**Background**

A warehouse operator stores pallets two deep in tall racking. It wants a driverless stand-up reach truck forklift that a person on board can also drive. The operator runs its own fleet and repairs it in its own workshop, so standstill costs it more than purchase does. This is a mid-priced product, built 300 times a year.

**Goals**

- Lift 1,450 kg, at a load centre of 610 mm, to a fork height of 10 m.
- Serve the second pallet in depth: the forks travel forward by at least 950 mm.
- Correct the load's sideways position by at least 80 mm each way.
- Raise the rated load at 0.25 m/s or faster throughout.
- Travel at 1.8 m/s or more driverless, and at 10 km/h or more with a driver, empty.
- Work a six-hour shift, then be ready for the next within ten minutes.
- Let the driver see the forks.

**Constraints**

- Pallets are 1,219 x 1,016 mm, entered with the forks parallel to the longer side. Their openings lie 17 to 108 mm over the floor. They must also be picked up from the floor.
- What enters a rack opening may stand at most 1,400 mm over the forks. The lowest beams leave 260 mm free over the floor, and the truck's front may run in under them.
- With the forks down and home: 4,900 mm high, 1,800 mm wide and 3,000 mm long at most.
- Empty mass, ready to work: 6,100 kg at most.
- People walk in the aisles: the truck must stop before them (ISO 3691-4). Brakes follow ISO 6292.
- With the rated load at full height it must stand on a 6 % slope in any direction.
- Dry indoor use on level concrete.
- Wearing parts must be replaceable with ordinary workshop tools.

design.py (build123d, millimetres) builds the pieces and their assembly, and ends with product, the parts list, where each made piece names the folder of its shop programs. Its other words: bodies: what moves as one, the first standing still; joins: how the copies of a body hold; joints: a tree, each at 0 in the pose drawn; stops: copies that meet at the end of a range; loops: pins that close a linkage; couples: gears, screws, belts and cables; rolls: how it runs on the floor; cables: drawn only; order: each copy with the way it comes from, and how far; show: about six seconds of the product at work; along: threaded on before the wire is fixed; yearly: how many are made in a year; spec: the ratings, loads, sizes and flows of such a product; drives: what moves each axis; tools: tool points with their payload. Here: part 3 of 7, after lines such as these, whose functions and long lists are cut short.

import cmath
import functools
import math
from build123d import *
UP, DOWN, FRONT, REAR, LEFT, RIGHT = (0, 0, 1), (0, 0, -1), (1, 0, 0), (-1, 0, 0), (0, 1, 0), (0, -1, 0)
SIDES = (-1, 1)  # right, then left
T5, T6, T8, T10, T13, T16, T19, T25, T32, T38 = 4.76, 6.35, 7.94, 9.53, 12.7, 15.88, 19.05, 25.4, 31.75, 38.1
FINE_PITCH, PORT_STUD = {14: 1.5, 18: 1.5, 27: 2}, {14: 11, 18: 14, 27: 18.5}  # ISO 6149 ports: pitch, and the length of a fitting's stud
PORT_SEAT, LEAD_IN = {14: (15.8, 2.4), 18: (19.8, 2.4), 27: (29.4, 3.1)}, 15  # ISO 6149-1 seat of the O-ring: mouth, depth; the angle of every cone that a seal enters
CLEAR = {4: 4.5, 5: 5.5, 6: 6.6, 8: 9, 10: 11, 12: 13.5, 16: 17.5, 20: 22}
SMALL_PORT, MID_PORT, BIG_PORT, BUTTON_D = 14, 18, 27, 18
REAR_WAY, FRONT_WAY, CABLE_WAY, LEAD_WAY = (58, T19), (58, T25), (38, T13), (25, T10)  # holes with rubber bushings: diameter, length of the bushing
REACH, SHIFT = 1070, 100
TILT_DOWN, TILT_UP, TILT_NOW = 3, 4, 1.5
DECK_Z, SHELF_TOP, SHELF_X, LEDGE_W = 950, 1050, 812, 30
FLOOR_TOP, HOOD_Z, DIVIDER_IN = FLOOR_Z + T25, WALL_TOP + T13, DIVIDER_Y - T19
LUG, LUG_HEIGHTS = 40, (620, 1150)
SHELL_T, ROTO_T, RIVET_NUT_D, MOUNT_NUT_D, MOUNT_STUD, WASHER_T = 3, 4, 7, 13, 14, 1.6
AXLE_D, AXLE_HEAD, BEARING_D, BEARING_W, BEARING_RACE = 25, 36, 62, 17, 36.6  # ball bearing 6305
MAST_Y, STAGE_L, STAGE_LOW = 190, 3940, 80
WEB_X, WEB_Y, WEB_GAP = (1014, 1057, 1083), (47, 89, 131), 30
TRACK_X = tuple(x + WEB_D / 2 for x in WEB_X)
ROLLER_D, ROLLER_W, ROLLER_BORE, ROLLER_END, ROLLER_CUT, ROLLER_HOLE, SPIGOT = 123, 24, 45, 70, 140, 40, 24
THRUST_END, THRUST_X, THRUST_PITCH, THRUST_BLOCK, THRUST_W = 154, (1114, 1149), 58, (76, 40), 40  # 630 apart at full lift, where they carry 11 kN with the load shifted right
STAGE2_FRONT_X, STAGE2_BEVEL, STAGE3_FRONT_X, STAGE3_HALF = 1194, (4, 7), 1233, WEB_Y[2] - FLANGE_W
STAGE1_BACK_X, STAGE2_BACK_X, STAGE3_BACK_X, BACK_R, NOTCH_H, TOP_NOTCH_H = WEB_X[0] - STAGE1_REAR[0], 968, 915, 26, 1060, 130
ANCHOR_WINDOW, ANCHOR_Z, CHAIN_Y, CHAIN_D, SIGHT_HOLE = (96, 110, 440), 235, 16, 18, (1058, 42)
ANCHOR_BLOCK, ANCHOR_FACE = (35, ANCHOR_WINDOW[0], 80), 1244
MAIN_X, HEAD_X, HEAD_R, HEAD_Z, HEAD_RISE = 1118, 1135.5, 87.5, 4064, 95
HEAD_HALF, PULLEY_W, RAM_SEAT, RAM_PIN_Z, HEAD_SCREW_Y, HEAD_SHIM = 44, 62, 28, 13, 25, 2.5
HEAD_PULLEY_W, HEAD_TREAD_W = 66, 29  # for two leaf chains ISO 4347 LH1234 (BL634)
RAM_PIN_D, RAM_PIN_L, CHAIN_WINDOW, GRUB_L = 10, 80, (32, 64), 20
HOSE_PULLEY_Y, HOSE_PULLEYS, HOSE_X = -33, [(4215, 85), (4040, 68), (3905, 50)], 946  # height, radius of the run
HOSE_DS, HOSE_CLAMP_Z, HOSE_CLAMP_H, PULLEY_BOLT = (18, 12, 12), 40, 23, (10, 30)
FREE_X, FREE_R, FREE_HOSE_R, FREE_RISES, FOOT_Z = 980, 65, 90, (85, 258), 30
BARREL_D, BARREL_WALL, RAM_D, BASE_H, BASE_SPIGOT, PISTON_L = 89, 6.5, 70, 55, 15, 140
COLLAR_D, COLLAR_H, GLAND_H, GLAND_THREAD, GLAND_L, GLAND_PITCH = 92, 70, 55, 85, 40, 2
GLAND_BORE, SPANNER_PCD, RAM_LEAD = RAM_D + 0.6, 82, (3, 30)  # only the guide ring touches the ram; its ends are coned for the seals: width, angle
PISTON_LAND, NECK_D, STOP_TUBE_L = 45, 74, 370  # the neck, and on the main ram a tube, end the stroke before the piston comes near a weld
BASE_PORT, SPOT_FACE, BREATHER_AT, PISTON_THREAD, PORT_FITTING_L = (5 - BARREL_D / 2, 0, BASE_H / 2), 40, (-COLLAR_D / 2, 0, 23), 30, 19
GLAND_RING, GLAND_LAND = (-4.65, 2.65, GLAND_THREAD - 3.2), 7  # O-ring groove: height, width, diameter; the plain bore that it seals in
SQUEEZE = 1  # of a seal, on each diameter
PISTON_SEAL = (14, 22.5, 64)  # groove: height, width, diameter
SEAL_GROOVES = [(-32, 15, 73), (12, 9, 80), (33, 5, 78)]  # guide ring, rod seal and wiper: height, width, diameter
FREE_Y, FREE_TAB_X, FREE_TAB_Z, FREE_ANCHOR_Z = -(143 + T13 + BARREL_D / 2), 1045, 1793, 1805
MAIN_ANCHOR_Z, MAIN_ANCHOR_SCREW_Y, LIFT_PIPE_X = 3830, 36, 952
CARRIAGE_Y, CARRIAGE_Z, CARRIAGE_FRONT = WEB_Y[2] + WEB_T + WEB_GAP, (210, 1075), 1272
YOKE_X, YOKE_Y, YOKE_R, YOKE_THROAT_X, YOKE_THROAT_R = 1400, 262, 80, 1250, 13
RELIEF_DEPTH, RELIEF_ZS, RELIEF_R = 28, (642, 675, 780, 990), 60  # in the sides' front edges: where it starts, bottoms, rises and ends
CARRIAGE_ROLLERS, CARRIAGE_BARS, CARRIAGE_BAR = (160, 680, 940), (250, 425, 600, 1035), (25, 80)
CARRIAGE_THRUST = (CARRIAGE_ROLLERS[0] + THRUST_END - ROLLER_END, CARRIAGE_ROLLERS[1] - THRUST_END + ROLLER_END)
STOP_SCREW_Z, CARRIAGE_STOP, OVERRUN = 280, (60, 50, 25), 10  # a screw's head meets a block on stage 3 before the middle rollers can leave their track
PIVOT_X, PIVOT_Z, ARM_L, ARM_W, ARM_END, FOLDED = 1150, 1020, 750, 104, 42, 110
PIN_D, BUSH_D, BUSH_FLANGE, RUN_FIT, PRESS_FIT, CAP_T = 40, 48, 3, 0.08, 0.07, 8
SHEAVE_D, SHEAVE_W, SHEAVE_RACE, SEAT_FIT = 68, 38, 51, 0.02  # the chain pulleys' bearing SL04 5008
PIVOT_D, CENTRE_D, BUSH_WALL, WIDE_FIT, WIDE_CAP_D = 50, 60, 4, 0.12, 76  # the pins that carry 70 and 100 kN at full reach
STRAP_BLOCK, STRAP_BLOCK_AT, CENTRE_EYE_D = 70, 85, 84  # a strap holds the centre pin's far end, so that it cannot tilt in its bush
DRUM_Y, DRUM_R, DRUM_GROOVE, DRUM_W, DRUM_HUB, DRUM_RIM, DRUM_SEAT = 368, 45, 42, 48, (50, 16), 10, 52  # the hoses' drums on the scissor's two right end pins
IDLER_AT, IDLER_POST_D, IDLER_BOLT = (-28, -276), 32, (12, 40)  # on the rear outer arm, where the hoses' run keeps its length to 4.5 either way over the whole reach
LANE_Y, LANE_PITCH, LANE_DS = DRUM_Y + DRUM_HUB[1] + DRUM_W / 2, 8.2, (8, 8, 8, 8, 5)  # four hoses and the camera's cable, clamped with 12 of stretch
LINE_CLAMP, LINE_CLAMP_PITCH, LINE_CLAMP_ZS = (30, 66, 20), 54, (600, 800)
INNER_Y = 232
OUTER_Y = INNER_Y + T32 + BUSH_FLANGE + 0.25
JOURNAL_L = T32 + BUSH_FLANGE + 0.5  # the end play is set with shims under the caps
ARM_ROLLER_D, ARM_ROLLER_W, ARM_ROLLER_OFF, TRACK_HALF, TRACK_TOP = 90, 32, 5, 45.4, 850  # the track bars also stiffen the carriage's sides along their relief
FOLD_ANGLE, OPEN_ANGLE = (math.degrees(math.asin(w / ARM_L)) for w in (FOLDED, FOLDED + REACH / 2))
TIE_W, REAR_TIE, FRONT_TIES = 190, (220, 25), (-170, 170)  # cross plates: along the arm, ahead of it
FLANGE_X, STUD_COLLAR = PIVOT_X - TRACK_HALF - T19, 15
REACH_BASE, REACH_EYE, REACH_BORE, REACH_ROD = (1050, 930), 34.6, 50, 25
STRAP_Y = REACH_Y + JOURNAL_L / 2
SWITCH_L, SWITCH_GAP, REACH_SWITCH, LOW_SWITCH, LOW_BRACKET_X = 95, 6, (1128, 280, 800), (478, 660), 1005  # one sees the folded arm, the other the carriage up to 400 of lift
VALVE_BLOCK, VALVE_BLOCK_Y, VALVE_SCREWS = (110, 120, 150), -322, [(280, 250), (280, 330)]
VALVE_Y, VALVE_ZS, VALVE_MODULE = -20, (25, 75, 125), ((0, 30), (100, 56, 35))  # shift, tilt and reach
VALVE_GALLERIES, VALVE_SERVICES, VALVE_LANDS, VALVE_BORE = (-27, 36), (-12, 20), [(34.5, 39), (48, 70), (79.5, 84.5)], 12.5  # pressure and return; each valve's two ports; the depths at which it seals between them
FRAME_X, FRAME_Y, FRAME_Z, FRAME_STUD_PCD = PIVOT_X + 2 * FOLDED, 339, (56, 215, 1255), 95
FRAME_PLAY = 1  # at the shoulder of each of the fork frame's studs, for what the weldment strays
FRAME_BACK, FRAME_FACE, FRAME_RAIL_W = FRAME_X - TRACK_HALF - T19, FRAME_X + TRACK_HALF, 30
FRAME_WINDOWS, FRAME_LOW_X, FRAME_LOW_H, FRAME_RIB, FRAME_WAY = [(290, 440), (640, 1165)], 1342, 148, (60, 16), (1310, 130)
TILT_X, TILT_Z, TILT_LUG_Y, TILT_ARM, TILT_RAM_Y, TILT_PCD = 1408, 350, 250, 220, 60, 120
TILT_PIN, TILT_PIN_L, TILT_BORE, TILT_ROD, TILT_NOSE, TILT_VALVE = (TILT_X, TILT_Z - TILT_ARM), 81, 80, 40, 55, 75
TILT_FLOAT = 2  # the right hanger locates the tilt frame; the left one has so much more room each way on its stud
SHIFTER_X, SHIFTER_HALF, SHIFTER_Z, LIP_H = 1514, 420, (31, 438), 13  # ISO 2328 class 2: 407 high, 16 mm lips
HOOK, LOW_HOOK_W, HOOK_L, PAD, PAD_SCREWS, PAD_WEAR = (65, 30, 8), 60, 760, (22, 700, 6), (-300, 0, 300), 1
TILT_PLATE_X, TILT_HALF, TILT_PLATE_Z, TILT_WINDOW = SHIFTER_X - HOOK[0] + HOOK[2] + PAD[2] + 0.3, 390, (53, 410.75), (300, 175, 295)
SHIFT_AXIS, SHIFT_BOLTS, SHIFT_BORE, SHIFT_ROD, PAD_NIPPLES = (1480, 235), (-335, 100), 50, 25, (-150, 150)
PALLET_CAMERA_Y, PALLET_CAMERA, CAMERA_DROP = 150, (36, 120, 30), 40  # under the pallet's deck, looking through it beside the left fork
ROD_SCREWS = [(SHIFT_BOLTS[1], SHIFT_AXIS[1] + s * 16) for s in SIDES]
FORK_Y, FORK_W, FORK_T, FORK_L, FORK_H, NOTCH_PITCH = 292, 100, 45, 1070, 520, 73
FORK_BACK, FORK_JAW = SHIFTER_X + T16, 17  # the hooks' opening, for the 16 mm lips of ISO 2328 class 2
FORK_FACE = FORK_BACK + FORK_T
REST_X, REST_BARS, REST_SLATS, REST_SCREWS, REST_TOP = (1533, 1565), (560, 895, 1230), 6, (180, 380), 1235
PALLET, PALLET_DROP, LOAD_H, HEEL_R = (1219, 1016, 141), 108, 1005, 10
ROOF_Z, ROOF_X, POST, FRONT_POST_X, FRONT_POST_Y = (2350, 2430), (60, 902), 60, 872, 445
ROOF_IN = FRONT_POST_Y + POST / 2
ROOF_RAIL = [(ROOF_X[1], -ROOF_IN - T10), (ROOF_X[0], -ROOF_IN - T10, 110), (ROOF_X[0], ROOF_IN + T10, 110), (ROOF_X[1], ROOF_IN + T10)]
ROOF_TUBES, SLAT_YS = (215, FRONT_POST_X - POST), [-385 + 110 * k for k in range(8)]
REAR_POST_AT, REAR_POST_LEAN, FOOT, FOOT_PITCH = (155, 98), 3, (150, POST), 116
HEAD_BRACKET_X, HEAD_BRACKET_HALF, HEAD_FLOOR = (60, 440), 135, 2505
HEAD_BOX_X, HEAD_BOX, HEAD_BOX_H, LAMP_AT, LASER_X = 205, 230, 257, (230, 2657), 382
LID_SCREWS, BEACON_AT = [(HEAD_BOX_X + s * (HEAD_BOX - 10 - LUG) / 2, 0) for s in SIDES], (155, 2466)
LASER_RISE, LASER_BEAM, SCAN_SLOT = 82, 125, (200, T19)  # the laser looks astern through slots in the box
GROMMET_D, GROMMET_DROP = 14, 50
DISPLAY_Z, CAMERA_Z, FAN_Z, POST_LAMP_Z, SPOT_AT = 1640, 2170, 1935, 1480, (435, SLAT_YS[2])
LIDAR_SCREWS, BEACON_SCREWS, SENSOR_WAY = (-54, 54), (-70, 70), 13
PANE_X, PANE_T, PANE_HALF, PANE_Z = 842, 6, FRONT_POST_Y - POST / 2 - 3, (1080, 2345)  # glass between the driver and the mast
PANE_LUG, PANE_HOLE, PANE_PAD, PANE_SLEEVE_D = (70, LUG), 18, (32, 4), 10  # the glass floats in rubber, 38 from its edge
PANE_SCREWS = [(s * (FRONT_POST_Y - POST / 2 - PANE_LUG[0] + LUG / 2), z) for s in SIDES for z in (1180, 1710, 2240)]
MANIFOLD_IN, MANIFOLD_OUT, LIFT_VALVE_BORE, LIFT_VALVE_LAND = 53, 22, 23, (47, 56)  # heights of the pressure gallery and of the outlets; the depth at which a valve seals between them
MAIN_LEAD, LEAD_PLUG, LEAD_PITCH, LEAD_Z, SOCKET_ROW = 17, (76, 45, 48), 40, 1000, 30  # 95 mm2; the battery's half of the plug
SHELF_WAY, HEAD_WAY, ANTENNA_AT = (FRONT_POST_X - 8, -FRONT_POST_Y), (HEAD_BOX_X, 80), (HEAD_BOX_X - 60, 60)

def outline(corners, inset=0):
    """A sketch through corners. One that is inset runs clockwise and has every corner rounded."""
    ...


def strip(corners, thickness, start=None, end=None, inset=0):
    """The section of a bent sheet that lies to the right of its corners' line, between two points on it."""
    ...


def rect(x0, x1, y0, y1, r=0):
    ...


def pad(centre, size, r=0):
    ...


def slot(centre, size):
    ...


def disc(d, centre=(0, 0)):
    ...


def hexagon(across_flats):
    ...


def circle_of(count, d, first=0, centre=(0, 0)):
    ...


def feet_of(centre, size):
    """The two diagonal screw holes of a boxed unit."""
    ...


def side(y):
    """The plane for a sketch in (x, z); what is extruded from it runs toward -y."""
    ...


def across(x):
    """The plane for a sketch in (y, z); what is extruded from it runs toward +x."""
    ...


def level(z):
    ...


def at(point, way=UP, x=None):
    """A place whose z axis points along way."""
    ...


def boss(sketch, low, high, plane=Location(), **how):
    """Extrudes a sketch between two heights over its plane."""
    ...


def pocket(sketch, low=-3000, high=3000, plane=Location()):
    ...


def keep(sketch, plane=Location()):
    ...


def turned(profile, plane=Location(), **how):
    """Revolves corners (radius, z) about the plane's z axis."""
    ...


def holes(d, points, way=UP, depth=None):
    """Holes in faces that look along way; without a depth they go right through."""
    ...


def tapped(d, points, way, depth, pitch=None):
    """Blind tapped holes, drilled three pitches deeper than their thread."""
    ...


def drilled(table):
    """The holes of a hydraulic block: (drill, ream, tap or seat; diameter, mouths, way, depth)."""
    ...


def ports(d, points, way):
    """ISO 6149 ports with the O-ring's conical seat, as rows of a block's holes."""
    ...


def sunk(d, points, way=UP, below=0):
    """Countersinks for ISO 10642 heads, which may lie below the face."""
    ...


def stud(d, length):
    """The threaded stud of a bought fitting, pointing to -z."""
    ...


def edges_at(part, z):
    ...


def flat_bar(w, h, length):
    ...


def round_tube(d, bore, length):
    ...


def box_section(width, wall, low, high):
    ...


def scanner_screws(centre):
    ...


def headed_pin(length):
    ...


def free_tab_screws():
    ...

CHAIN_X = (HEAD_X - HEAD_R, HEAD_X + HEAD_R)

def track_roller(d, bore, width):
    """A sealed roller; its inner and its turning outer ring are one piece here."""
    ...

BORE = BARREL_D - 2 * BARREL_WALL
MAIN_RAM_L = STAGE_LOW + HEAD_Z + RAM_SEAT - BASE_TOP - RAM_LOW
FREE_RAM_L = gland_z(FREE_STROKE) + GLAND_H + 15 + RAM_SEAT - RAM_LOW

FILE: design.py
def cylinder_base_holes():
    return [*ports(BIG_PORT, [BASE_PORT], REAR), ("drill", 19, [BASE_PORT], REAR, -BASE_PORT[0] - 5)]


def make_cylinder_base():
    r, top = BORE / 2 - 0.1, BASE_H + BASE_SPIGOT
    with BuildPart() as p:
        turned([(0, -20), (14, -20), (15, -19), (15, 0), (BARREL_D / 2, 0), (BARREL_D / 2, BASE_H), (r, BASE_H), (r, top - 1), (r - 1, top), (0, top)])
        holes(22, [(0, 0, top)], UP, top - BASE_H / 2 + 11)
        pocket(disc(SPOT_FACE), 0, 10, at(BASE_PORT, REAR))
        drilled(cylinder_base_holes())
    return p.part


def make_cylinder_collar():
    """Bevelled for its weld; under the thread a cone leads the piston's seal into the bore."""
    r, low, land, crest = GLAND_THREAD / 2, COLLAR_H - GLAND_L - 2, COLLAR_H - GLAND_LAND, GLAND_THREAD / 2 - 0.54 * GLAND_PITCH
    cone = (crest - BORE / 2) / math.tan(math.radians(LEAD_IN))
    with BuildPart() as p:
        turned([(BORE / 2, 0), (BORE / 2 + 1.5, 0), (COLLAR_D / 2, BARREL_WALL), (COLLAR_D / 2, COLLAR_H), (r + 0.45, COLLAR_H), (r + 0.05, COLLAR_H - 1.5), (r + 0.05, land), (r, land), (r, low + 5), (r + 0.5, low + 5),
                (r + 0.5, low), (crest, low), (BORE / 2, low - cone)])
        holes(6, [BREATHER_AT], REAR, 12)
    return p.part


def make_breather():
    with BuildPart() as p:
        stud(6, 7)
        boss(hexagon(8), 0, 4)
        holes(3, [(0, 0)])
    return p.part


def make_gland():
    r, thread, (ring, width, root) = GLAND_BORE / 2, GLAND_THREAD / 2, GLAND_RING
    grooves = [q for z, w, d in SEAL_GROOVES[::-1] for q in ((r, z + w), (d / 2, z + w), (d / 2, z), (r, z))]
    with BuildPart() as p:
        turned([(r, -GLAND_L), (thread - 1.5, -GLAND_L), (thread, 1.5 - GLAND_L), (thread, -GLAND_LAND - 5), (root / 2, -GLAND_LAND - 5), (root / 2, -GLAND_LAND), (thread, -GLAND_LAND),
                (thread, ring), (root / 2, ring), (root / 2, ring + width), (thread, ring + width), (thread, 0), (COLLAR_D / 2, 0), (COLLAR_D / 2, GLAND_H - 1), (COLLAR_D / 2 - 1, GLAND_H),
                (r + 1, GLAND_H), (r, GLAND_H - 1), *grooves])
        holes(5.2, [(*q, GLAND_H) for q in circle_of(4, SPANNER_PCD, 45)], UP, 8)  # for a face spanner, from above
    return p.part


def make_guide_ring():
    _, width, d = SEAL_GROOVES[0]
    with BuildPart() as p:
        boss(disc(d), 0, width - 0.2)
        holes(RAM_D + 0.05, [(0, 0)])
        pocket(rect(0, d, -8, 8))
    return p.part


def make_rod_seal():
    return round_tube(SEAL_GROOVES[1][2] + SQUEEZE, RAM_D - SQUEEZE, SEAL_GROOVES[1][1] - 1)


def make_wiper():
    return round_tube(SEAL_GROOVES[2][2], RAM_D - SQUEEZE, SEAL_GROOVES[2][1] - 0.5)


def make_gland_ring():
    with BuildPart() as p:
        Torus((GLAND_THREAD + GLAND_RING[2]) / 4, 1)
    return p.part


def make_piston():
    r, (z, width, root) = BORE / 2 - 0.3, PISTON_SEAL
    with BuildPart() as p:
        turned([(0, 0), (r - 1, 0), (r, 1), (r, z), (root / 2, z), (root / 2, z + width), (r, z + width), (r, PISTON_LAND), (NECK_D / 2, PISTON_LAND + 1), (NECK_D / 2, PISTON_L), (0, PISTON_L)])
        tapped(20, [(0, 0, PISTON_L)], UP, PISTON_THREAD + 4)
        holes(7, [(NECK_D / 2, 0, 80)], FRONT, 8)  # for a hook spanner
    return p.part


def make_piston_seal():
    return round_tube(BORE + SQUEEZE, PISTON_SEAL[2] - SQUEEZE, PISTON_SEAL[1] - 0.5)


def make_stop_tube():  # stands loose on the piston
    return round_tube(NECK_D, RAM_D + 0.2, STOP_TUBE_L)


def ram(length):
    r, step, cone = RAM_D / 2, RAM_LEAD[0], RAM_LEAD[0] / math.tan(math.radians(RAM_LEAD[1]))
    with BuildPart() as p:
        turned([(0, 0), (r - step, 0), (r, cone), (r, length - cone), (r - step, length), (0, length)])
        tapped(20, [(0, 0, 0)], DOWN, PISTON_THREAD + 4)
        holes(RAM_PIN_D + 0.2, [(0, 0, length - RAM_SEAT + RAM_PIN_Z)], LEFT)
    return p.part


def make_main_ram():
    return ram(MAIN_RAM_L)


def make_free_ram():
    return ram(FREE_RAM_L)


def make_ram_pin():  # 10.5 across when free
    r, length = RAM_PIN_D / 2 + 0.02, RAM_PIN_L
    with BuildPart() as p:
        turned([(r - 2, 0), (r - 0.5, 0), (r, 2), (r, length - 2), (r - 0.5, length), (r - 2, length)])
        pocket(rect(0, RAM_PIN_D, -0.5, 0.5))
    return p.part


def make_main_anchor_bracket():
    with BuildPart() as p:
        boss(rect(WEB_X[0], MAIN_X - 18, -46, 46), 0, T25)
        holes(BARREL_D + 0.4, [(MAIN_X, 0)])
        holes(CLEAR[16], [(CHAIN_X[0], s * CHAIN_Y) for s in SIDES])
        tapped(10, [(WEB_X[0], s * MAIN_ANCHOR_SCREW_Y, T25 / 2) for s in SIDES], REAR, 23)
    return p.part


def make_free_anchor_bracket():
    with BuildPart() as p:
        boss(outline([(-18, -44), (-18, BARREL_D / 2), (-60, BARREL_D / 2), (-FREE_R - 17, 24, 12), (-FREE_R - 17, -24, 12)]), 0, T25)
        holes(BARREL_D + 0.4, [(0, 0)])
        holes(CLEAR[16], [(-FREE_R, 0)])
    return p.part


def make_barrel_tab():
    """Welded to the anchor bracket, not to the barrel."""
    with BuildPart() as p:
        boss(rect(FREE_X - 65, FREE_TAB_X + 20, FREE_TAB_Z - 48, FREE_TAB_Z + 48, 8), 0, T13)
        holes(CLEAR[6], free_tab_screws())
    return p.part


def chain_anchor(grip):
    """An anchor bolt for a bracket so thick."""
    shank = anchor_top(grip) - 40
    with BuildPart() as p:
        boss(disc(16), -22, shank)
        boss(pad((0, 0), (20, 26), 3), shank, anchor_top(grip))
        holes(8, [(0, 0, shank + 30)], LEFT)
    return p.part


def anchor_top(grip):
    return round(grip) + 63


def make_chain_anchor():
    return chain_anchor(T25)


def make_long_chain_anchor():
    return chain_anchor(ANCHOR_BLOCK[2])


def ram_socket(x):
    pocket(disc(RAM_D + 0.4, (x, 0)), 0, RAM_SEAT)
    holes(RAM_PIN_D, [(x, 0, RAM_PIN_Z)], LEFT)


def make_head_base():
    ends = (STAGE2_BACK_X + T8 + HEAD_SHIM, STAGE2_FRONT_X - HEAD_SHIM)
    with BuildPart() as p:
        boss(rect(*ends, -HEAD_HALF, HEAD_HALF), 0, T38)
        pocket(pad((CHAIN_X[0], 0), CHAIN_WINDOW, 10))
        ram_socket(MAIN_X)
        for x, way in zip(ends, (REAR, FRONT)):
            tapped(10, [(x, s * HEAD_SCREW_Y, T38 / 2) for s in SIDES], way, 23)
    return p.part

def make_head_shim():  # takes up what the welded stage strays
    with BuildPart() as p:
        boss(rect(-HEAD_HALF, HEAD_HALF, 0, T38), 0, HEAD_SHIM)
        for s in SIDES:
            pocket(slot((s * HEAD_SCREW_Y, 0), (CLEAR[10], T38 + CLEAR[10])))
    return p.part


def make_head_cheek():
    with BuildPart() as p:
        top = HEAD_RISE + PIN_D / 2 + GRUB_L
        boss(outline([(995, 0), (1190, 0), (1190, top, 45), (1070, top, 30), (995, 60)]), 0, T10)
        holes(PIN_D, [(HEAD_X, HEAD_RISE)])
        holes(6, [(HEAD_X, top, T10 / 2)], LEFT, GRUB_L + 3)
    return p.part


def make_head_tie():
    return flat_bar(10, 2 * HEAD_HALF, 55)


def make_crosshead_base():
    with BuildPart() as p:
        boss(pad((0, 0), (2 * HEAD_HALF + 4, 2 * HEAD_HALF)), 0, T38)
        ram_socket(0)
    return p.part


def make_crosshead_cheek():
    top = FREE_RISES[1] + 60
    with BuildPart() as p:
        half = PIN_D / 2 + GRUB_L
        boss(outline([(-half, 0), (half, 0), (half, top, 10), (-10, top), (-half, top - 55)]), 0, T10)
        holes(PIN_D, [(0, z) for z in FREE_RISES])
        holes(6, [(half, z, T10 / 2) for z in FREE_RISES], FRONT, GRUB_L + 3)
    return p.part


def make_pulley_axle():
    r, seat = (PIN_D - SEAT_FIT) / 2, (PIN_D + PRESS_FIT) / 2
    with BuildPart() as p:
        turned([(0, 0), (seat, 0), (seat, T10), (r, T10), (r, 2 * HEAD_HALF - 1), (r - 1, 2 * HEAD_HALF), (0, 2 * HEAD_HALF)])
    return p.part


def chain_pulley(radius, width, treads):
    tread, w, seat = radius - CHAIN_D / 2, width / 2, SHEAVE_D / 2 - 0.01  # N7
    grooves = [q for a, b in treads for q in ((radius, a), (tread, a), (tread, b), (radius, b))]
    with BuildPart() as p:
        turned([(seat - 3, -w), (radius, -w), *grooves, (radius, w), (seat + 0.6, w), (seat, w - 0.6), (seat, -SHEAVE_W / 2), (seat - 3, -SHEAVE_W / 2)])
    return p.part


def make_sheave_inner():
    return round_tube(SHEAVE_RACE, PIN_D, SHEAVE_W)


def make_sheave_outer():
    return round_tube(SHEAVE_D, SHEAVE_RACE + 0.1, SHEAVE_W)


def make_sheave_spacer():
    return round_tube(SHEAVE_RACE - 2, PIN_D + 0.2, HEAD_HALF - T10 - SHEAVE_W / 2 - 0.15)


def make_head_pulley():
    return chain_pulley(HEAD_R, HEAD_PULLEY_W, [(s * CHAIN_Y - HEAD_TREAD_W / 2, s * CHAIN_Y + HEAD_TREAD_W / 2) for s in SIDES])


def make_chain_pulley():
    return chain_pulley(FREE_R, PULLEY_W, [(-17, 17)])


def hose_pulley(radius, hose, bore, low, high, groove, flanges=4):
    rim, root = radius + flanges, radius - hose / 2
    with BuildPart() as p:
        turned([(bore / 2, low), (rim, low), (rim, -groove / 2), (root, -groove / 2), (root, groove / 2), (rim, groove / 2), (rim, high), (bore / 2, high)])
    return p.part


def mast_pulley(k):
    with BuildPart() as p:
        bore, wall = PULLEY_BOLT[0] + 0.2, STAGE2_BACK_X - HOSE_X
        add(hose_pulley(HOSE_PULLEYS[k][1], HOSE_DS[k], bore, -15, 15, 25))
        turned([(bore / 2, 15), (16, 15), (16, wall - 0.3), (bore / 2, wall - 0.3)])
        pocket(disc(17), -15, wall - PULLEY_BOLT[1] + 0.3)
    return p.part


def make_lift_hose_pulley():
    return mast_pulley(0)


def make_twin_hose_pulley():
    return mast_pulley(1)


def make_cable_pulley():
    return mast_pulley(2)


def make_crosshead_pulley():
    return hose_pulley(FREE_HOSE_R, HOSE_DS[1], PIN_D + 0.2, -34, 34, 50)


# ---------------------------------------------------------------- carriage and scissor
def flanged_bush(d):
    """Sold with its bore oversize, so that it closes to size as it is pressed in."""
    r, rim, top = d / 2 + BUSH_WALL + 0.02, d / 2 + 10, 30
    with BuildPart() as p:
        turned([(d / 2, 0.5 - BUSH_FLANGE), (d / 2 + 0.5, -BUSH_FLANGE), (rim, -BUSH_FLANGE), (rim, 0), (r, 0), (r, top - 1), (r - 0.5, top), (d / 2, top)])
    return p.part


def make_bush():
    return flanged_bush(PIN_D)


def make_pivot_bush():
    return flanged_bush(PIVOT_D)


def make_centre_bush():
    return flanged_bush(CENTRE_D)


def make_strap_bush():
    return round_tube(CENTRE_D + 2 * BUSH_WALL + 0.04, CENTRE_D, 25)


def pin_cap(d):
    with BuildPart() as p:
        turned([(0, 0), (d / 2, 0), (d / 2, CAP_T - 1), (d / 2 - 1, CAP_T), (0, CAP_T)])
        sunk(10, [(0, 0, CAP_T)])
    return p.part


def make_pin_cap():
    return pin_cap(60)


def make_wide_cap():
    return pin_cap(WIDE_CAP_D)


def journal(shoulder, top):
    """The end of a pin that runs in a bush, from its shoulder to its tapped face."""
    r = (PIN_D - RUN_FIT) / 2
    return [(r, shoulder), (r, top - 1), (r - 1, top), (0, top)]


def pressed_pin(d, fit, head, seat, top):
    """A pin with no shoulder: behind its head (diameter, height) it is pressed in, and beyond that it runs."""
    tight, r, rim = (d + PRESS_FIT) / 2, (d - fit) / 2, head[0] / 2
    with BuildPart() as p:
        turned([(0, -head[1]), (rim - 1, -head[1]), (rim, 1 - head[1]), (rim, 0), (tight, 0), (tight, seat), (r, seat), (r, top - 1), (r - 1, top), (0, top)])
        tapped(10, [(0, 0, top)], UP, 21)
    return p.part


PIN_TOP = T32 + JOURNAL_L
SPACER_L = STUD_COLLAR - 0.25
PIVOT_TOP, CENTRE_TOP = INNER_Y + PIN_TOP - CARRIAGE_Y, STRAP_Y + T25 + 0.5 - INNER_Y


def make_scissor_pin():
    return pressed_pin(PIN_D, RUN_FIT, (52, 5), T32, PIN_TOP)


def make_centre_pin():
    return pressed_pin(CENTRE_D, WIDE_FIT, (72, 5), T32, CENTRE_TOP)


def make_eye_spacer():
    with BuildPart() as p:
        turned([(CENTRE_D / 2 + 0.05, 0), (WIDE_CAP_D / 2, 0), (WIDE_CAP_D / 2, SPACER_L), (CENTRE_D / 2 + 0.05, SPACER_L)])
    return p.part


def make_drum_post():  # also the cap of its pin
    length = DRUM_Y - INNER_Y - PIN_TOP
    with BuildPart() as p:
        turned([(CLEAR[10] / 2, 0), (WIDE_CAP_D / 2, 0), (WIDE_CAP_D / 2, CAP_T), (DRUM_HUB[0] / 2, CAP_T), (DRUM_HUB[0] / 2, length), (CLEAR[10] / 2, length)])
    return p.part


def make_hose_drum():
    bore, (hub, low) = CLEAR[10], DRUM_HUB
    with BuildPart() as p:
        add(level(low + DRUM_W / 2) * hose_pulley(DRUM_R, 8, bore, -DRUM_W / 2, DRUM_W / 2, DRUM_GROOVE, DRUM_RIM))
        turned([(bore / 2, 0), (hub / 2, 0), (hub / 2, low), (bore / 2, low)])
        pocket(disc(17), DRUM_SEAT, low + DRUM_W)
    return p.part


IDLER_Y = LANE_Y - DRUM_W / 2 - 0.3


def make_idler_post():
    length = IDLER_Y - OUTER_Y - T32
    with BuildPart() as p:
        boss(disc(IDLER_POST_D), 0, length)
        tapped(10, [(0, 0, length)], UP, 19)
    return p.part


def make_hose_idler():
    with BuildPart() as p:
        add(hose_pulley(DRUM_R, 8, IDLER_BOLT[0] + 0.2, -DRUM_W / 2, DRUM_W / 2, DRUM_GROOVE, DRUM_RIM))
        pocket(disc(19), IDLER_BOLT[1] - DRUM_W / 2 - 0.6, DRUM_W)
    return p.part


def lane(k):
    return (k - 2) * LANE_PITCH


def make_line_clamp():
    w, length, t = LINE_CLAMP
    with BuildPart() as p:
        boss(pad((0, 0), (w, length), 3), 0, t)
        for k, d in enumerate(LANE_DS):
            holes(d, [(0, -lane(k), t / 2)], FRONT)
        holes(CLEAR[5], [(0, s * LINE_CLAMP_PITCH / 2) for s in SIDES])
    return p.part


def make_clamp_bar():
    with BuildPart() as p:
        boss(rect(-LINE_CLAMP[0] / 2, LINE_CLAMP[0] / 2, -LINE_CLAMP[1] / 2, LANE_Y - OUTER_Y - T32), 0, T10)
        holes(5, [(0, s * LINE_CLAMP_PITCH / 2) for s in SIDES])
    return p.part


def welded_stud(room=0):
    shoulder, top = STUD_COLLAR - room, STUD_COLLAR + JOURNAL_L + room
    with BuildPart() as p:
        turned([(0, -14), (SPIGOT / 2 - 0.5, -14), (SPIGOT / 2, -13.5), (SPIGOT / 2, 0), (32, 0), (32, shoulder), *journal(shoulder, top)])
        tapped(10, [(0, 0, top)], UP, 21)
    return p.part


def make_pivot_stud():  # through the carriage's side and its cheek; it is pressed out inward, with the carriage at the mast's top
    return pressed_pin(PIVOT_D, WIDE_FIT, (56, 2), YOKE_Y - CARRIAGE_Y, PIVOT_TOP)


def make_short_stud():
    return welded_stud()


def make_long_stud():
    return welded_stud(TILT_FLOAT)


def make_frame_stud():
    end, r = FRAME_Y + T19 - OUTER_Y + T32 + 2, (PIN_D - RUN_FIT) / 2
    body = FRAME_Y + T19 - INNER_Y - T32 - BUSH_FLANGE - FRAME_PLAY
    with BuildPart() as p:
        turned([(0, -10), (59, -10), (60, -9), (60, 0), (32, 0), (32, body), (r, body), (r, end - 1), (r - 1, end), (0, end)])
        holes(CLEAR[10], circle_of(6, FRAME_STUD_PCD))
        tapped(10, [(0, 0, -10)], DOWN, 21)
    return p.part


def make_roller_pin():
    r, seat, top = (PIN_D + PRESS_FIT) / 2, PIN_D / 2 + 0.01, ARM_ROLLER_OFF + ARM_ROLLER_W - 0.5
    with BuildPart() as p:
        turned([(0, -30), (r - 1, -30), (r, -29), (r, 0), (26, 0), (26, ARM_ROLLER_OFF), (seat, ARM_ROLLER_OFF), (seat, top - 1), (seat - 1, top), (0, top)])
    return p.part


def make_arm_roller():
    return track_roller(ARM_ROLLER_D, PIN_D, ARM_ROLLER_W)


def scissor_arm(bottom, middle, top):
    """An arm along y about its centre pin, with these bores."""
    end = ARM_L / 2 + ARM_END
    with BuildPart() as p:
        boss(outline([(ARM_END - 1, -end, ARM_END - 2), (ARM_W / 2 + 1, 0, 1500), (ARM_END - 1, end, ARM_END - 2), (1 - ARM_END, end, ARM_END - 2), (-ARM_W / 2 - 1, 0, 1500), (1 - ARM_END, -end, ARM_END - 2)]), 0, T32)
        for d, y in ((bottom, -ARM_L / 2), (middle, 0), (top, ARM_L / 2)):
            holes(d, [(0, y)])
    return p.part


def make_rear_outer_arm():
    return scissor_arm(BUSH_D, CENTRE_D + 2 * BUSH_WALL, PIVOT_D + 2 * BUSH_WALL)


def make_strap_block():
    return flat_bar(STRAP_BLOCK, STRAP_BLOCK, STRAP_Y - OUTER_Y - T32)


def make_centre_strap():
    r, w, end = CENTRE_D / 2 + BUSH_WALL + 14, STRAP_BLOCK / 2 + 9, -STRAP_BLOCK_AT - STRAP_BLOCK / 2 - 9
    with BuildPart() as p:
        boss(outline([(r + 1, r, r - 2), (-r - 1, r, r - 2), (-w, end, 12), (w, end, 12)]), 0, T25)
        holes(CENTRE_D + 2 * BUSH_WALL, [(0, 0)])
    return p.part


def make_front_outer_arm():
    return scissor_arm(PIN_D, BUSH_D, BUSH_D)


def make_rear_inner_arm():
    return scissor_arm(PIN_D, CENTRE_D, PIN_D)


def make_front_inner_arm():
    return scissor_arm(PIN_D, PIN_D, BUSH_D)


def make_arm_tie():
    return flat_bar(16, TIE_W, 2 * INNER_Y)


def make_carriage_side():
    relief = [(CARRIAGE_FRONT, RELIEF_ZS[0]), *[(CARRIAGE_FRONT - RELIEF_DEPTH, z, RELIEF_R) for z in RELIEF_ZS[1:3]], (CARRIAGE_FRONT, RELIEF_ZS[3])]  # clears the folded arms' tie
    low = CARRIAGE_ROLLERS[0] - 50
    lug = [(FLANGE_X, CARRIAGE_Z[0]), (TRACK_X[2] - 40, low, 40), (TRACK_X[2] + 40, low, 40), (CARRIAGE_FRONT - 32, CARRIAGE_Z[0], 10)]  # for the lowest roller
    with BuildPart() as p:
        boss(outline([*lug, (CARRIAGE_FRONT, CARRIAGE_Z[0]), *relief, (CARRIAGE_FRONT, CARRIAGE_Z[1]), (FLANGE_X, CARRIAGE_Z[1])]), 0, T19)
        holes(ROLLER_HOLE, [(TRACK_X[2], z) for z in CARRIAGE_ROLLERS])
        holes(PIVOT_D, [(PIVOT_X, PIVOT_Z)])
        holes(8, [(TRACK_X[2] + s * THRUST_PITCH / 2, z) for z in CARRIAGE_THRUST for s in SIDES])
        tapped(12, [(FLANGE_X, STOP_SCREW_Z, T19 / 2)], REAR, 28)
    return p.part


def make_carriage_bar():
    return flat_bar(*CARRIAGE_BAR, 2 * CARRIAGE_Y)


def make_carriage_flange():
    inner, outer = CARRIAGE_Y + T19, OUTER_Y + T32
    with BuildPart() as p:
        boss(outline([(inner, CARRIAGE_Z[0]), (outer, CARRIAGE_Z[0], 10), (outer, 1000, 20), (YOKE_Y, CARRIAGE_Z[1]), (inner, CARRIAGE_Z[1])]), 0, T19)
        holes(8, VALVE_SCREWS)
        holes(BUTTON_D + 0.5, [REACH_SWITCH[1:]])
    return p.part


def make_carriage_yoke():
    """Lies round the mast on the carriage's sides, and keeps the scissor's pull from twisting them."""
    left = [(YOKE_X, YOKE_Y, YOKE_R), (FLANGE_X, YOKE_Y, 10), (FLANGE_X, CARRIAGE_Y), (YOKE_THROAT_X, CARRIAGE_Y, YOKE_THROAT_R)]
    with BuildPart() as p:
        boss(outline([*left, *[(x, -y, *r) for x, y, *r in left[::-1]]]), 0, T25)
    return p.part


def make_pivot_cheek():
    rear, front, low = FLANGE_X + T19, PIVOT_X + 48, PIVOT_Z - 48
    with BuildPart() as p:
        boss(outline([(rear, low), (front, low, 30), (front, CARRIAGE_Z[1]), (rear, CARRIAGE_Z[1])]), 0, T19)
        holes(PIVOT_D, [(PIVOT_X, PIVOT_Z)])
    return p.part


def make_track_bar():
    return flat_bar(19, FRAME_RAIL_W, TRACK_TOP - CARRIAGE_Z[0])


def make_reach_lug():
    x, z = REACH_BASE
    with BuildPart() as p:
        boss(outline([(FLANGE_X, z - 75), (FLANGE_X, z + 55), (x - 38, z + 42, 30), (x - 38, z - 38, 30)]), 0, T25)
        holes(SPIGOT + 0.5, [REACH_BASE])
    return p.part


def make_chain_bracket():
    with BuildPart() as p:
        boss(outline([(FLANGE_X, -CARRIAGE_Y - 2), (FREE_X + FREE_R - 16, -CARRIAGE_Y - 5, 6), (FREE_X + FREE_R - 16, FREE_Y - 24, 6), (FLANGE_X, FREE_Y - 50)]), 0, T25)
        holes(CLEAR[16], [(FREE_X + FREE_R, FREE_Y)])
    return p.part


def reach_length(angle):
    """From the cylinder's eye to the centre pin, with the arms at an angle from upright."""
    a = math.radians(angle)
    return math.dist(REACH_BASE, (PIVOT_X + ARM_L / 2 * math.sin(a), PIVOT_Z - ARM_L / 2 * math.cos(a)))


REACH_SHUT = reach_length(FOLD_ANGLE)
REACH_STROKE = reach_length(OPEN_ANGLE) - REACH_SHUT


def cylinder_room(bore, rod, low, stroke, piston, end, plane=Location()):
    turned([(0, low), (bore / 2 + 0.04, low), (bore / 2 + 0.04, low + stroke + piston), (rod / 2 + 0.04, low + stroke + piston), (rod / 2 + 0.04, end), (0, end)], plane, mode=Mode.SUBTRACT)


def make_reach_barrel():
    end = 60 + 30 + REACH_STROKE + 40
    with BuildPart() as p:
        boss(disc(64), -REACH_EYE / 2, REACH_EYE / 2, side(0))
        turned([(0, 24), (15, 24), (15, 35), (30, 50), (30, end - 3), (27, end), (0, end)])
        for z in (66, end - 34):
            boss(pad((0, z), (20, 20), 4), 20, 40, across(0))
        cylinder_room(REACH_BORE, REACH_ROD, 60, REACH_STROKE, 30, end)
        holes(PIN_D, [(0, 0, 0)], LEFT)
    return p.part


def make_reach_rod():
    with BuildPart() as p:
        turned([(0, 60), (REACH_BORE / 2, 60), (REACH_BORE / 2, 90), (REACH_ROD / 2, 90), (REACH_ROD / 2, REACH_SHUT - 34), (0, REACH_SHUT - 34)])
        boss(disc(CENTRE_EYE_D, (0, REACH_SHUT)), -REACH_EYE / 2, REACH_EYE / 2, side(0))
        holes(CENTRE_D, [(0, 0, REACH_SHUT)], LEFT)
    return p.part


def valve_block_holes():
    """A pressure and a return gallery cross three cavities; between them each cavity has its two ports."""
    x, y, z = VALVE_BLOCK
    cavities, galleries, services = [(-x / 2, VALVE_Y, h) for h in VALVE_ZS], [(q, VALVE_Y, z) for q in VALVE_GALLERIES], [(q, -y / 2, h) for q in VALVE_SERVICES for h in VALVE_ZS]
    return [("drill", CLEAR[8], [(-x / 2, -q - VALVE_BLOCK_Y, h - CARRIAGE_Z[0]) for q, h in VALVE_SCREWS], REAR, x), *ports(MID_PORT, cavities, REAR), ("ream", VALVE_BORE, cavities, REAR, 98),
            *ports(SMALL_PORT, galleries, UP), ("drill", 11, galleries, UP, z - VALVE_ZS[0]), *ports(SMALL_PORT, services, RIGHT), ("drill", 6.5, services, RIGHT, y / 2 + VALVE_Y),
            ("tap", 6, [(*q, z) for q in feet_of(*VALVE_MODULE)], UP, 11)]


def make_valve_block():
    x, y, z = VALVE_BLOCK
    with BuildPart() as p:
        boss(pad((0, 0), (x, y)), 0, z)
        drilled(valve_block_holes())
    return p.part


def cartridge_valve(thread, bore, lands, coil):
    """A solenoid valve whose nose seals in its cavity at each land, and is necked between them."""
    with BuildPart() as p:
        stud(thread, PORT_STUD[thread])
        stud(0.56 * bore, lands[-1][1])
        for near, far in lands:
            boss(disc(bore - 0.04), -far, -near)
        boss(hexagon(thread + 5), 0, 8)
        turned([(0, 8), (coil / 2, 8), (coil / 2, 52, 3), (8, 52), (8, 60), (0, 60)])
    return p.part


def make_direction_valve():
    return cartridge_valve(MID_PORT, VALVE_BORE, VALVE_LANDS, 38)


def make_lift_valve():
    return cartridge_valve(BIG_PORT, LIFT_VALVE_BORE, [LIFT_VALVE_LAND], 44)


def make_reach_tee():
    with BuildPart() as p:
        stud(SMALL_PORT, PORT_STUD[SMALL_PORT])
        boss(hexagon(19), 0, 10)
        boss(disc(16), 10, 30)
        boss(disc(13), 0, 20, at((0, 0, 20), LEFT))
        holes(6.5, [(0, 0)])
        pocket(disc(5.5), 0, 20, at((0, 0, 20), LEFT))
    return p.part


# ---------------------------------------------------------------- fork frame, tilt frame, shifter and forks
def frame_stud_screws():
    return circle_of(6, FRAME_STUD_PCD, 90, (FRAME_X, PIVOT_Z))


def make_frame_side():
    low, mid, top = FRAME_Z
    with BuildPart() as p:
        heel = FRAME_LOW_X - FRAME_RIB[0]
        boss(outline([(FRAME_BACK, mid + 20), (heel, low + FRAME_LOW_H), (heel, low), (1385, low), (FRAME_FACE + T25, mid), (FRAME_FACE + T25, top), (1325, top, 20), (FRAME_BACK, 1090)]), 0, T19)
        holes(CABLE_WAY[0], [FRAME_WAY])
        holes(64.3, [(FRAME_X, PIVOT_Z)])
        holes(10, frame_stud_screws())
        holes(SPIGOT + 0.5, [(TILT_X, TILT_Z)])
    return p.part


def make_frame_front():
    with BuildPart() as p:
        boss(rect(-FRAME_Y, FRAME_Y, FRAME_Z[1], FRAME_Z[2]), 0, T25)
        for low, high in FRAME_WINDOWS:
            pocket(rect(FRAME_RAIL_W - FRAME_Y, FRAME_Y - FRAME_RAIL_W, low, high, 25))
    return p.part


def tilt_pin():
    a = math.radians(TILT_NOW)
    return TILT_X + TILT_ARM * math.sin(a), TILT_Z - TILT_ARM * math.cos(a)


def tilt_stroke(angle):
    """How far the tilt cylinder's rod is out, from where it stands, with the forks at an angle."""
    x, z = tilt_pin()
    return TILT_X + (TILT_Z - z) * math.tan(math.radians(angle)) - x


def tilt_screws():
    return circle_of(4, TILT_PCD, 45, (TILT_RAM_Y - MAST_Y, tilt_pin()[1]))


def make_frame_bottom():
    with BuildPart() as p:
        boss(rect(-FRAME_Y, FRAME_Y, FRAME_Z[0], FRAME_Z[0] + FRAME_LOW_H), 0, T25)
        holes(TILT_NOSE + 1, [(TILT_RAM_Y - MAST_Y, tilt_pin()[1])])
        holes(12, tilt_screws())
    return p.part


def make_frame_rib():
    return flat_bar(*FRAME_RIB, 2 * FRAME_Y)


def make_frame_lug():
    with BuildPart() as p:
        boss(outline([(FRAME_FACE, 230), (FRAME_FACE, FRAME_WINDOWS[0][0]), (FRAME_FACE + T25, FRAME_WINDOWS[0][0] + 0.3), (FRAME_FACE + T25, FRAME_WINDOWS[0][1] - 0.3), (FRAME_FACE, FRAME_WINDOWS[0][1]), (FRAME_FACE, 600),
                      (TILT_X - 42, TILT_Z + 40, 30), (TILT_X - 42, TILT_Z - 40, 30)]), 0, T19)
        holes(SPIGOT + 0.5, [(TILT_X, TILT_Z)])
    return p.part


def make_tilt_barrel():
    with BuildPart() as p:
        boss(pad((0, 0), (110, 110), 10), -15, 0)
        turned([(0, -88), (TILT_BORE / 2 + 7.5, -88, 5), (TILT_BORE / 2 + 7.5, -15), (TILT_NOSE / 2, -15), (TILT_NOSE / 2, 15), (0, 15)])
        boss(rect(-TILT_VALVE, -TILT_BORE / 2, -20, 20), -80, -16)
        boss(hexagon(19), 20, 50, at((-TILT_VALVE + 11, 0, -48), LEFT))  # the counterbalance valve, which holds the load at the barrel
        cylinder_room(TILT_BORE, TILT_ROD, -60 + tilt_stroke(-TILT_DOWN), tilt_stroke(TILT_UP) - tilt_stroke(-TILT_DOWN), 25, 15)
        holes(CLEAR[12], circle_of(4, TILT_PCD, 45))
    return p.part


def make_tilt_rod():
    eye = tilt_pin()[0] - FRAME_LOW_X
    with BuildPart() as p:
        turned([(0, -60), (TILT_BORE / 2, -60), (TILT_BORE / 2, -35), (TILT_ROD / 2, -35), (TILT_ROD / 2, eye + 24), (0, eye + 24)])
        holes(AXLE_D + 0.08, [(0, 0, eye)], FRONT)
    return p.part


def make_tilt_pin():
    return headed_pin(TILT_PIN_L)


def make_tilt_plate():
    with BuildPart() as p:
        boss(rect(-TILT_HALF, TILT_HALF, *TILT_PLATE_Z, 8), 0, T25)
        pocket(rect(-TILT_WINDOW[0], TILT_WINDOW[0], *TILT_WINDOW[1:], 25))
        holes(CLEAR[16], [(SHIFT_BOLTS[0], SHIFT_AXIS[1])])
    return p.part


def make_tilt_hanger():
    with BuildPart() as p:
        boss(outline([(TILT_PLATE_X, TILT_Z - 48), (TILT_PLATE_X, TILT_Z + 36), (TILT_X - 40, TILT_Z + 42, 38), (TILT_X - 40, TILT_Z - 42, 38)]), 0, T32)
        holes(BUSH_D, [(TILT_X, TILT_Z)])
    return p.part


def make_push_lug():
    x, z = TILT_PIN
    with BuildPart() as p:
        boss(outline([(TILT_PLATE_X, z - 36), (TILT_PLATE_X, z + 36), (x - 24, z + 26, 20), (x - 24, z - 26, 20)]), 0, T19)
        pocket(slot(TILT_PIN, (AXLE_D + 0.6, AXLE_D + 2)))
    return p.part


def camera_screws():
    return [PALLET_CAMERA_Y + s * 45 for s in SIDES]


def make_shifter_plate():
    low, top = SHIFTER_Z
    with BuildPart() as p:
        boss(rect(-SHIFTER_HALF, SHIFTER_HALF, low, top), 0, T16)
        for a, b in ((-370, SHIFT_BOLTS[1] - 50), (SHIFT_BOLTS[1] + 50, 370)):
            pocket(rect(a, b, 140, 330, 25))
        for k in range(-5, 6):
            pocket(rect(k * NOTCH_PITCH - 8.2, k * NOTCH_PITCH + 8.2, top - 10, top + 1))
        sunk(12, [(*q, T16) for q in ROD_SCREWS])
        holes(9, [(y, top - LIP_H - REAR_PAD_DROP) for y in PAD_SCREWS])  # for the key of the rear pad's screws
        for s in SIDES:
            tapped(10, [(s * SHIFTER_HALF, z, T16 / 2) for z in REST_SCREWS], (s, 0, 0), 21)
        tapped(6, [(y, low, T16 / 2) for y in camera_screws()], RIGHT, 14)
    return p.part


PAD_X, HOOK_X, REAR_PAD_DROP = TILT_PLATE_X + T25 / 2, SHIFTER_X - HOOK[0], HOOK[2] + PAD[0] / 2


def angle_bar(w):
    _, h, wall = HOOK
    boss(outline([(0, 0), (w, 0), (w, wall), (wall, wall), (wall, h), (0, h)]), -HOOK_L / 2, HOOK_L / 2)


def make_upper_hook():
    with BuildPart() as p:
        angle_bar(HOOK[0])
        holes(6, [(PAD_X - HOOK_X, 0, z) for z in PAD_SCREWS + PAD_NIPPLES], LEFT)
        holes(6, [(0, REAR_PAD_DROP, z) for z in PAD_SCREWS], REAR)
    return p.part


def make_lower_hook():
    with BuildPart() as p:
        angle_bar(LOW_HOOK_W)
    return p.part


PAD_BAR, FRONT_PAD_RISE = (19, 60), 14
PAD_BAR_Z = SHIFTER_Z[0] + LIP_H + HOOK[2] + PAD_BAR[1] / 2


def make_pad_bar():
    with BuildPart() as p:
        boss(pad((0, 0), PAD_BAR), -HOOK_L / 2, HOOK_L / 2)
        holes(6, [(0, FRONT_PAD_RISE, z) for z in PAD_SCREWS], FRONT)
    return p.part


def make_slide_pad():
    with BuildPart() as p:
        boss(pad((0, 0), PAD[:2], 3), 0, PAD[2])
        sunk(6, [(0, y, PAD[2]) for y in PAD_SCREWS], below=PAD_WEAR)
        for y in PAD_NIPPLES:
            pocket(slot((0, y), (7, 120)))  # holds grease
    return p.part


def make_shift_barrel():
    x, z = SHIFT_AXIS
    with BuildPart() as p:
        boss(disc(SHIFT_BORE + 10, (x, z)), 28, 288, side(0))
        boss(rect(TILT_PLATE_X + T25, x + 29, SHIFT_BOLTS[0] - 22, -280), z - 18, z + 18)
        cylinder_room(SHIFT_BORE, SHIFT_ROD, -275, 2 * SHIFT, 25, -28, at((x, 0, z), LEFT))
        holes(16, [(x, SHIFT_BOLTS[0], z)], FRONT)
    return p.part


def make_shift_rod():
    x, z = SHIFT_AXIS
    with BuildPart() as p:
        piston, rod = SHIFT_BORE / 2, SHIFT_ROD / 2
        turned([(0, SHIFT - 275), (piston, SHIFT - 275), (piston, SHIFT - 250), (rod, SHIFT - 250), (rod, SHIFT_BOLTS[1] - 15), (0, SHIFT_BOLTS[1] - 15)], at((x, 0, z), LEFT))
        boss(rect(x - rod - 3, SHIFTER_X, SHIFT_BOLTS[1] - 20, SHIFT_BOLTS[1] + 20), z - 30, z + 30)
        holes(12, [(SHIFTER_X, *q) for q in ROD_SCREWS], FRONT, 20)
    return p.part


def make_fork():
    tip, (low, top), lip = FORK_FACE + FORK_L, SHIFTER_Z, FORK_BACK - FORK_JAW
    with BuildPart() as p:
        boss(outline([(FORK_BACK, FORK_H), (FORK_BACK, -FORK_T, 50), (tip - 520, -FORK_T), (tip, -10), (tip, 0), (FORK_FACE, 0, HEEL_R), (FORK_FACE, FORK_H, 20)]), -FORK_W / 2, FORK_W / 2, side(0))
        keep(outline([(1400, -FORK_W), (tip - 130, -FORK_W), (tip - 130, -FORK_W / 2), (tip, -30, 25), (tip, 30, 25), (tip - 130, FORK_W / 2), (tip - 130, FORK_W), (1400, FORK_W)]))
        boss(outline([(FORK_BACK + 1, top), (FORK_BACK + 1, top + 45), (lip - 22, top + 30), (lip - 22, top - LIP_H + 1), (lip, top - LIP_H + 1), (lip, top)]), -FORK_W / 2, FORK_W / 2, side(0))
        boss(outline([(FORK_BACK + 1, low - 0.5), (lip, low - 0.5), (lip, low + LIP_H - 1), (lip - 22, low + LIP_H - 1), (lip - 22, low - 12), (FORK_BACK + 1, low - 26)]), -FORK_W / 2, FORK_W / 2, side(0))
        for k in range(3):
            pocket(slot((0, 0), (80, 24)), plane=Pos(tip - 135 - 63 * k, 0) * Rot(0, 0, -55))
        holes(15.1, [(SHIFTER_X + T16 / 2, 0, top + 30)], UP, 31)
    return p.part


def make_fork_latch():
    with BuildPart() as p:
        turned([(0, -10), (7.5, -10), (7.5, 50), (0, 50)])
    return p.part


def make_backrest_side():
    with BuildPart() as p:
        boss(outline([(SHIFTER_X - 3, 150, 8), (REST_X[1], 150, 8), (REST_X[1], REST_TOP), (REST_X[0], REST_TOP), (REST_X[0], 520, 100), (SHIFTER_X - 3, 430, 60)]), 0, T13)
        holes(CLEAR[10], [(SHIFTER_X + T16 / 2, z) for z in REST_SCREWS])
    return p.part


def make_backrest_bar():
    return flat_bar(REST_X[1] - REST_X[0], 10, 2 * SHIFTER_HALF)


def make_backrest_slat():
    return flat_bar(6, 30, REST_BARS[2] - REST_BARS[0] + 10)


def make_pallet():
    length, width, height = PALLET
    rows, columns = [(-1, 190), (0, 95), (1, 190)], [(-1, 127), (0, 127), (1, 127)]
    with BuildPart() as p:
        for j, w in columns:
            y = j * (width - w) / 2
            boss(pad((0, y), (length, w)), 0, 17)
            for i, block in rows:
                boss(pad((i * (length - block) / 2, y), (block, w)), 17, PALLET_DROP)
        for i, block in rows:
            boss(pad((i * (length - block) / 2, 0), (block, width)), PALLET_DROP, PALLET_DROP + 16)
            if i:
                boss(pad((i * (length - 140) / 2, 0), (140, width)), 0, 17)
        for k in range(7):
            boss(pad((0, (k - 3) * (width - 120) / 6), (length, 120)), PALLET_DROP + 16, height)
    return p.part


def make_load():
    with BuildPart() as p:
        boss(pad((0, 0), (1140, 990), 40), 0, LOAD_H, taper=1.5)
        fillet(edges_at(p.part, LOAD_H), 12)
    return p.part


# ---------------------------------------------------------------- overhead guard and sensor head
def make_roof_rail():
    with BuildPart() as p:
        boss(strip(ROOF_RAIL, T10), *ROOF_Z)
    return p.part


def make_rear_roof_tube():
    with BuildPart() as p:
        box_section(POST, 5, -ROOF_IN, ROOF_IN)
        holes(SENSOR_WAY, [(0, POST / 2, 0)], LEFT, 8)
        holes(RIVET_NUT_D, [(0, POST / 2, z) for z in LIDAR_SCREWS], LEFT, 8)
        holes(LEAD_WAY[0], [(0, 0, REAR_POST_AT[1])], LEFT)
    return p.part


def make_front_roof_tube():
    with BuildPart() as p:
        box_section(POST, 5, -ROOF_IN, ROOF_IN)
    return p.part


SPOT_SEAT = (0, 25, SPOT_AT[0] - ROOF_TUBES[0] - POST / 2)


def make_roof_slat():
    with BuildPart() as p:
        boss(pad((0, 0), (12, 50)), 0, ROOF_TUBES[1] - ROOF_TUBES[0] - POST)
        tapped(8, [SPOT_SEAT], LEFT, 18)
    return p.part


POST_FOOT_Z = SHELF_TOP + T13

def make_front_post():
    with BuildPart() as p:
        box_section(POST, 5, 0, ROOF_Z[1] - POST_FOOT_Z)
        holes(MOUNT_NUT_D, [(-POST / 2, 0, FAN_Z - POST_FOOT_Z)], REAR, 8)
        holes(MOUNT_NUT_D, [(0, -POST / 2, POST_LAMP_Z - POST_FOOT_Z)], RIGHT, 8)
    return p.part


def make_post_plug():
    with BuildPart() as p:
        boss(pad((0, 0), (POST, POST), 10), 0, 4)
        boss(pad((0, 0), (POST - 9.92, POST - 9.92), 5), -15, 0)
    return p.part


def make_mast_pane():
    with BuildPart() as p:
        boss(rect(-PANE_HALF, PANE_HALF, *PANE_Z, 10), 0, PANE_T)
        holes(PANE_HOLE, PANE_SCREWS)
    return p.part


def make_pane_lug():  # drilled from the glass's template once it is welded
    with BuildPart() as p:
        boss(rect(-LUG / 2, PANE_LUG[0] - LUG / 2, -PANE_LUG[1] / 2, PANE_LUG[1] / 2), 0, T10)
        holes(6, [(0, 0)])
    return p.part


def make_pane_pad():  # one from each side of the glass
    (d, t), bore = PANE_PAD, PANE_SLEEVE_D / 2
    with BuildPart() as p:
        turned([(bore, -PANE_T / 2), (PANE_HOLE / 2, -PANE_T / 2), (PANE_HOLE / 2, 0), (d / 2, 0), (d / 2, t), (bore, t)])
    return p.part


def make_pane_sleeve():  # takes the screw's force off the glass
    return round_tube(PANE_SLEEVE_D, 6.4, PANE_T + 2 * PANE_PAD[1])


def make_pane_washer():
    return round_tube(30, 6.4, WASHER_T)


REAR_POST_L = (ROOF_Z[1] - POST - HOOD_Z - T13) / math.cos(math.radians(REAR_POST_LEAN))


def make_rear_post():
    cut = 50 * math.tan(math.radians(REAR_POST_LEAN))
    with BuildPart() as p:
        box_section(POST, 5, -10, REAR_POST_L + 10)
        keep(outline([(-50, -cut), (50, cut), (50, REAR_POST_L + cut), (-50, REAR_POST_L - cut)]), side(0))
        holes(MOUNT_NUT_D, [(POST / 2, 0, z - HOOD_Z - T13) for z in (DISPLAY_Z, CAMERA_Z)], FRONT, 8)
        holes(GROMMET_D, [(POST / 2, 0, z - HOOD_Z - T13 - GROMMET_DROP) for z in (DISPLAY_Z, CAMERA_Z)], FRONT, 8)
    return p.part


def make_post_foot():
    with BuildPart() as p:
        boss(pad((0, 0), FOOT, 6), 0, T13)
        holes(CLEAR[12], [(s * FOOT_PITCH / 2, 0) for s in SIDES])
        holes(CABLE_WAY[0], [(0, 0)])
    return p.part


def make_gusset():
    with BuildPart() as p:
        boss(outline([(ROOF_X[1], ROOF_Z[0]), (770, ROOF_Z[0]), (825, ROOF_Z[0] - 25, 60), (FRONT_POST_X - POST / 2, 2220), (ROOF_X[1], 2220)]), 0, T10)
    return p.part


HEAD_BRACKET = [(-HEAD_BRACKET_HALF, ROOF_Z[1]), (-HEAD_BRACKET_HALF, HEAD_FLOOR, 18), (HEAD_BRACKET_HALF, HEAD_FLOOR, 18), (HEAD_BRACKET_HALF, ROOF_Z[1])]


def make_head_bracket():
    with BuildPart() as p:
        boss(strip(HEAD_BRACKET, T6), *HEAD_BRACKET_X)
        holes(6, [(y, HEAD_FLOOR, x) for x, y in feet_of((HEAD_BOX_X, 0), (110, 90))], LEFT, 8)
        holes(SENSOR_WAY, [(0, HEAD_FLOOR, LASER_X)], LEFT, 8)
        holes(CLEAR[6], [(y, HEAD_FLOOR, x) for x, y in scanner_screws((LASER_X, 0))], LEFT, 8)
        holes(CABLE_WAY[0], [(HEAD_WAY[1], HEAD_FLOOR, HEAD_WAY[0])], LEFT, 8)
        holes(SENSOR_WAY, [(-HEAD_BRACKET_HALF, BEACON_AT[1] - 8, BEACON_AT[0])], REAR, 8)
        holes(5, [(-HEAD_BRACKET_HALF, BEACON_AT[1] - 8, BEACON_AT[0] + x) for x in BEACON_SCREWS], REAR, 8)
    return p.part


def make_head_box():
    with BuildPart() as p:
        box_section(HEAD_BOX, 5, 0, HEAD_BOX_H)
        holes(BUTTON_D + 0.5, [(LAMP_AT[0] - HEAD_BOX_X, 0, LAMP_AT[1] - HEAD_FLOOR)], LEFT)
        for plane in (side(0), across(0)):
            pocket(slot((0, LASER_RISE + LASER_BEAM), SCAN_SLOT), plane=plane)
    return p.part


def make_laser_stand():
    return round_tube(100, 88, LASER_RISE)


def make_head_lid():
    with BuildPart() as p:
        boss(pad((HEAD_BOX_X, 0), (HEAD_BOX, HEAD_BOX), 10), 0, T5)
        holes(CLEAR[6], LID_SCREWS)
        holes(MOUNT_NUT_D, [ANTENNA_AT])
    return p.part


# ---------------------------------------------------------------- bought electrics and hydraulics
def boxed_unit(size, studs, plug=False, rows=1):
    """A unit on a base plate that two screws hold, with a row of terminal studs or sockets."""
    x, y, z = size
    with BuildPart() as p:
        boss(pad((0, 0), (x, y), 4), 0, 8)
        boss(pad((0, 0), (x - 32, y - 6), 6), 8, z - 10)
        for k in range(rows * studs):
            boss(disc(12, unit_stud(size, k, studs)[:2]), z - 10, z)
        if plug:
            boss(pad((0, 0.3 * y), (50, 20), 3), z - 10, z)
        holes(CLEAR[6], feet_of((0, 0), size))
    return p.part


def unit_stud(size, k, count):
    return ((k % count - (count - 1) / 2) * (size[0] - 40) / count, (0, 1, -1)[k // count] * SOCKET_ROW, size[2])
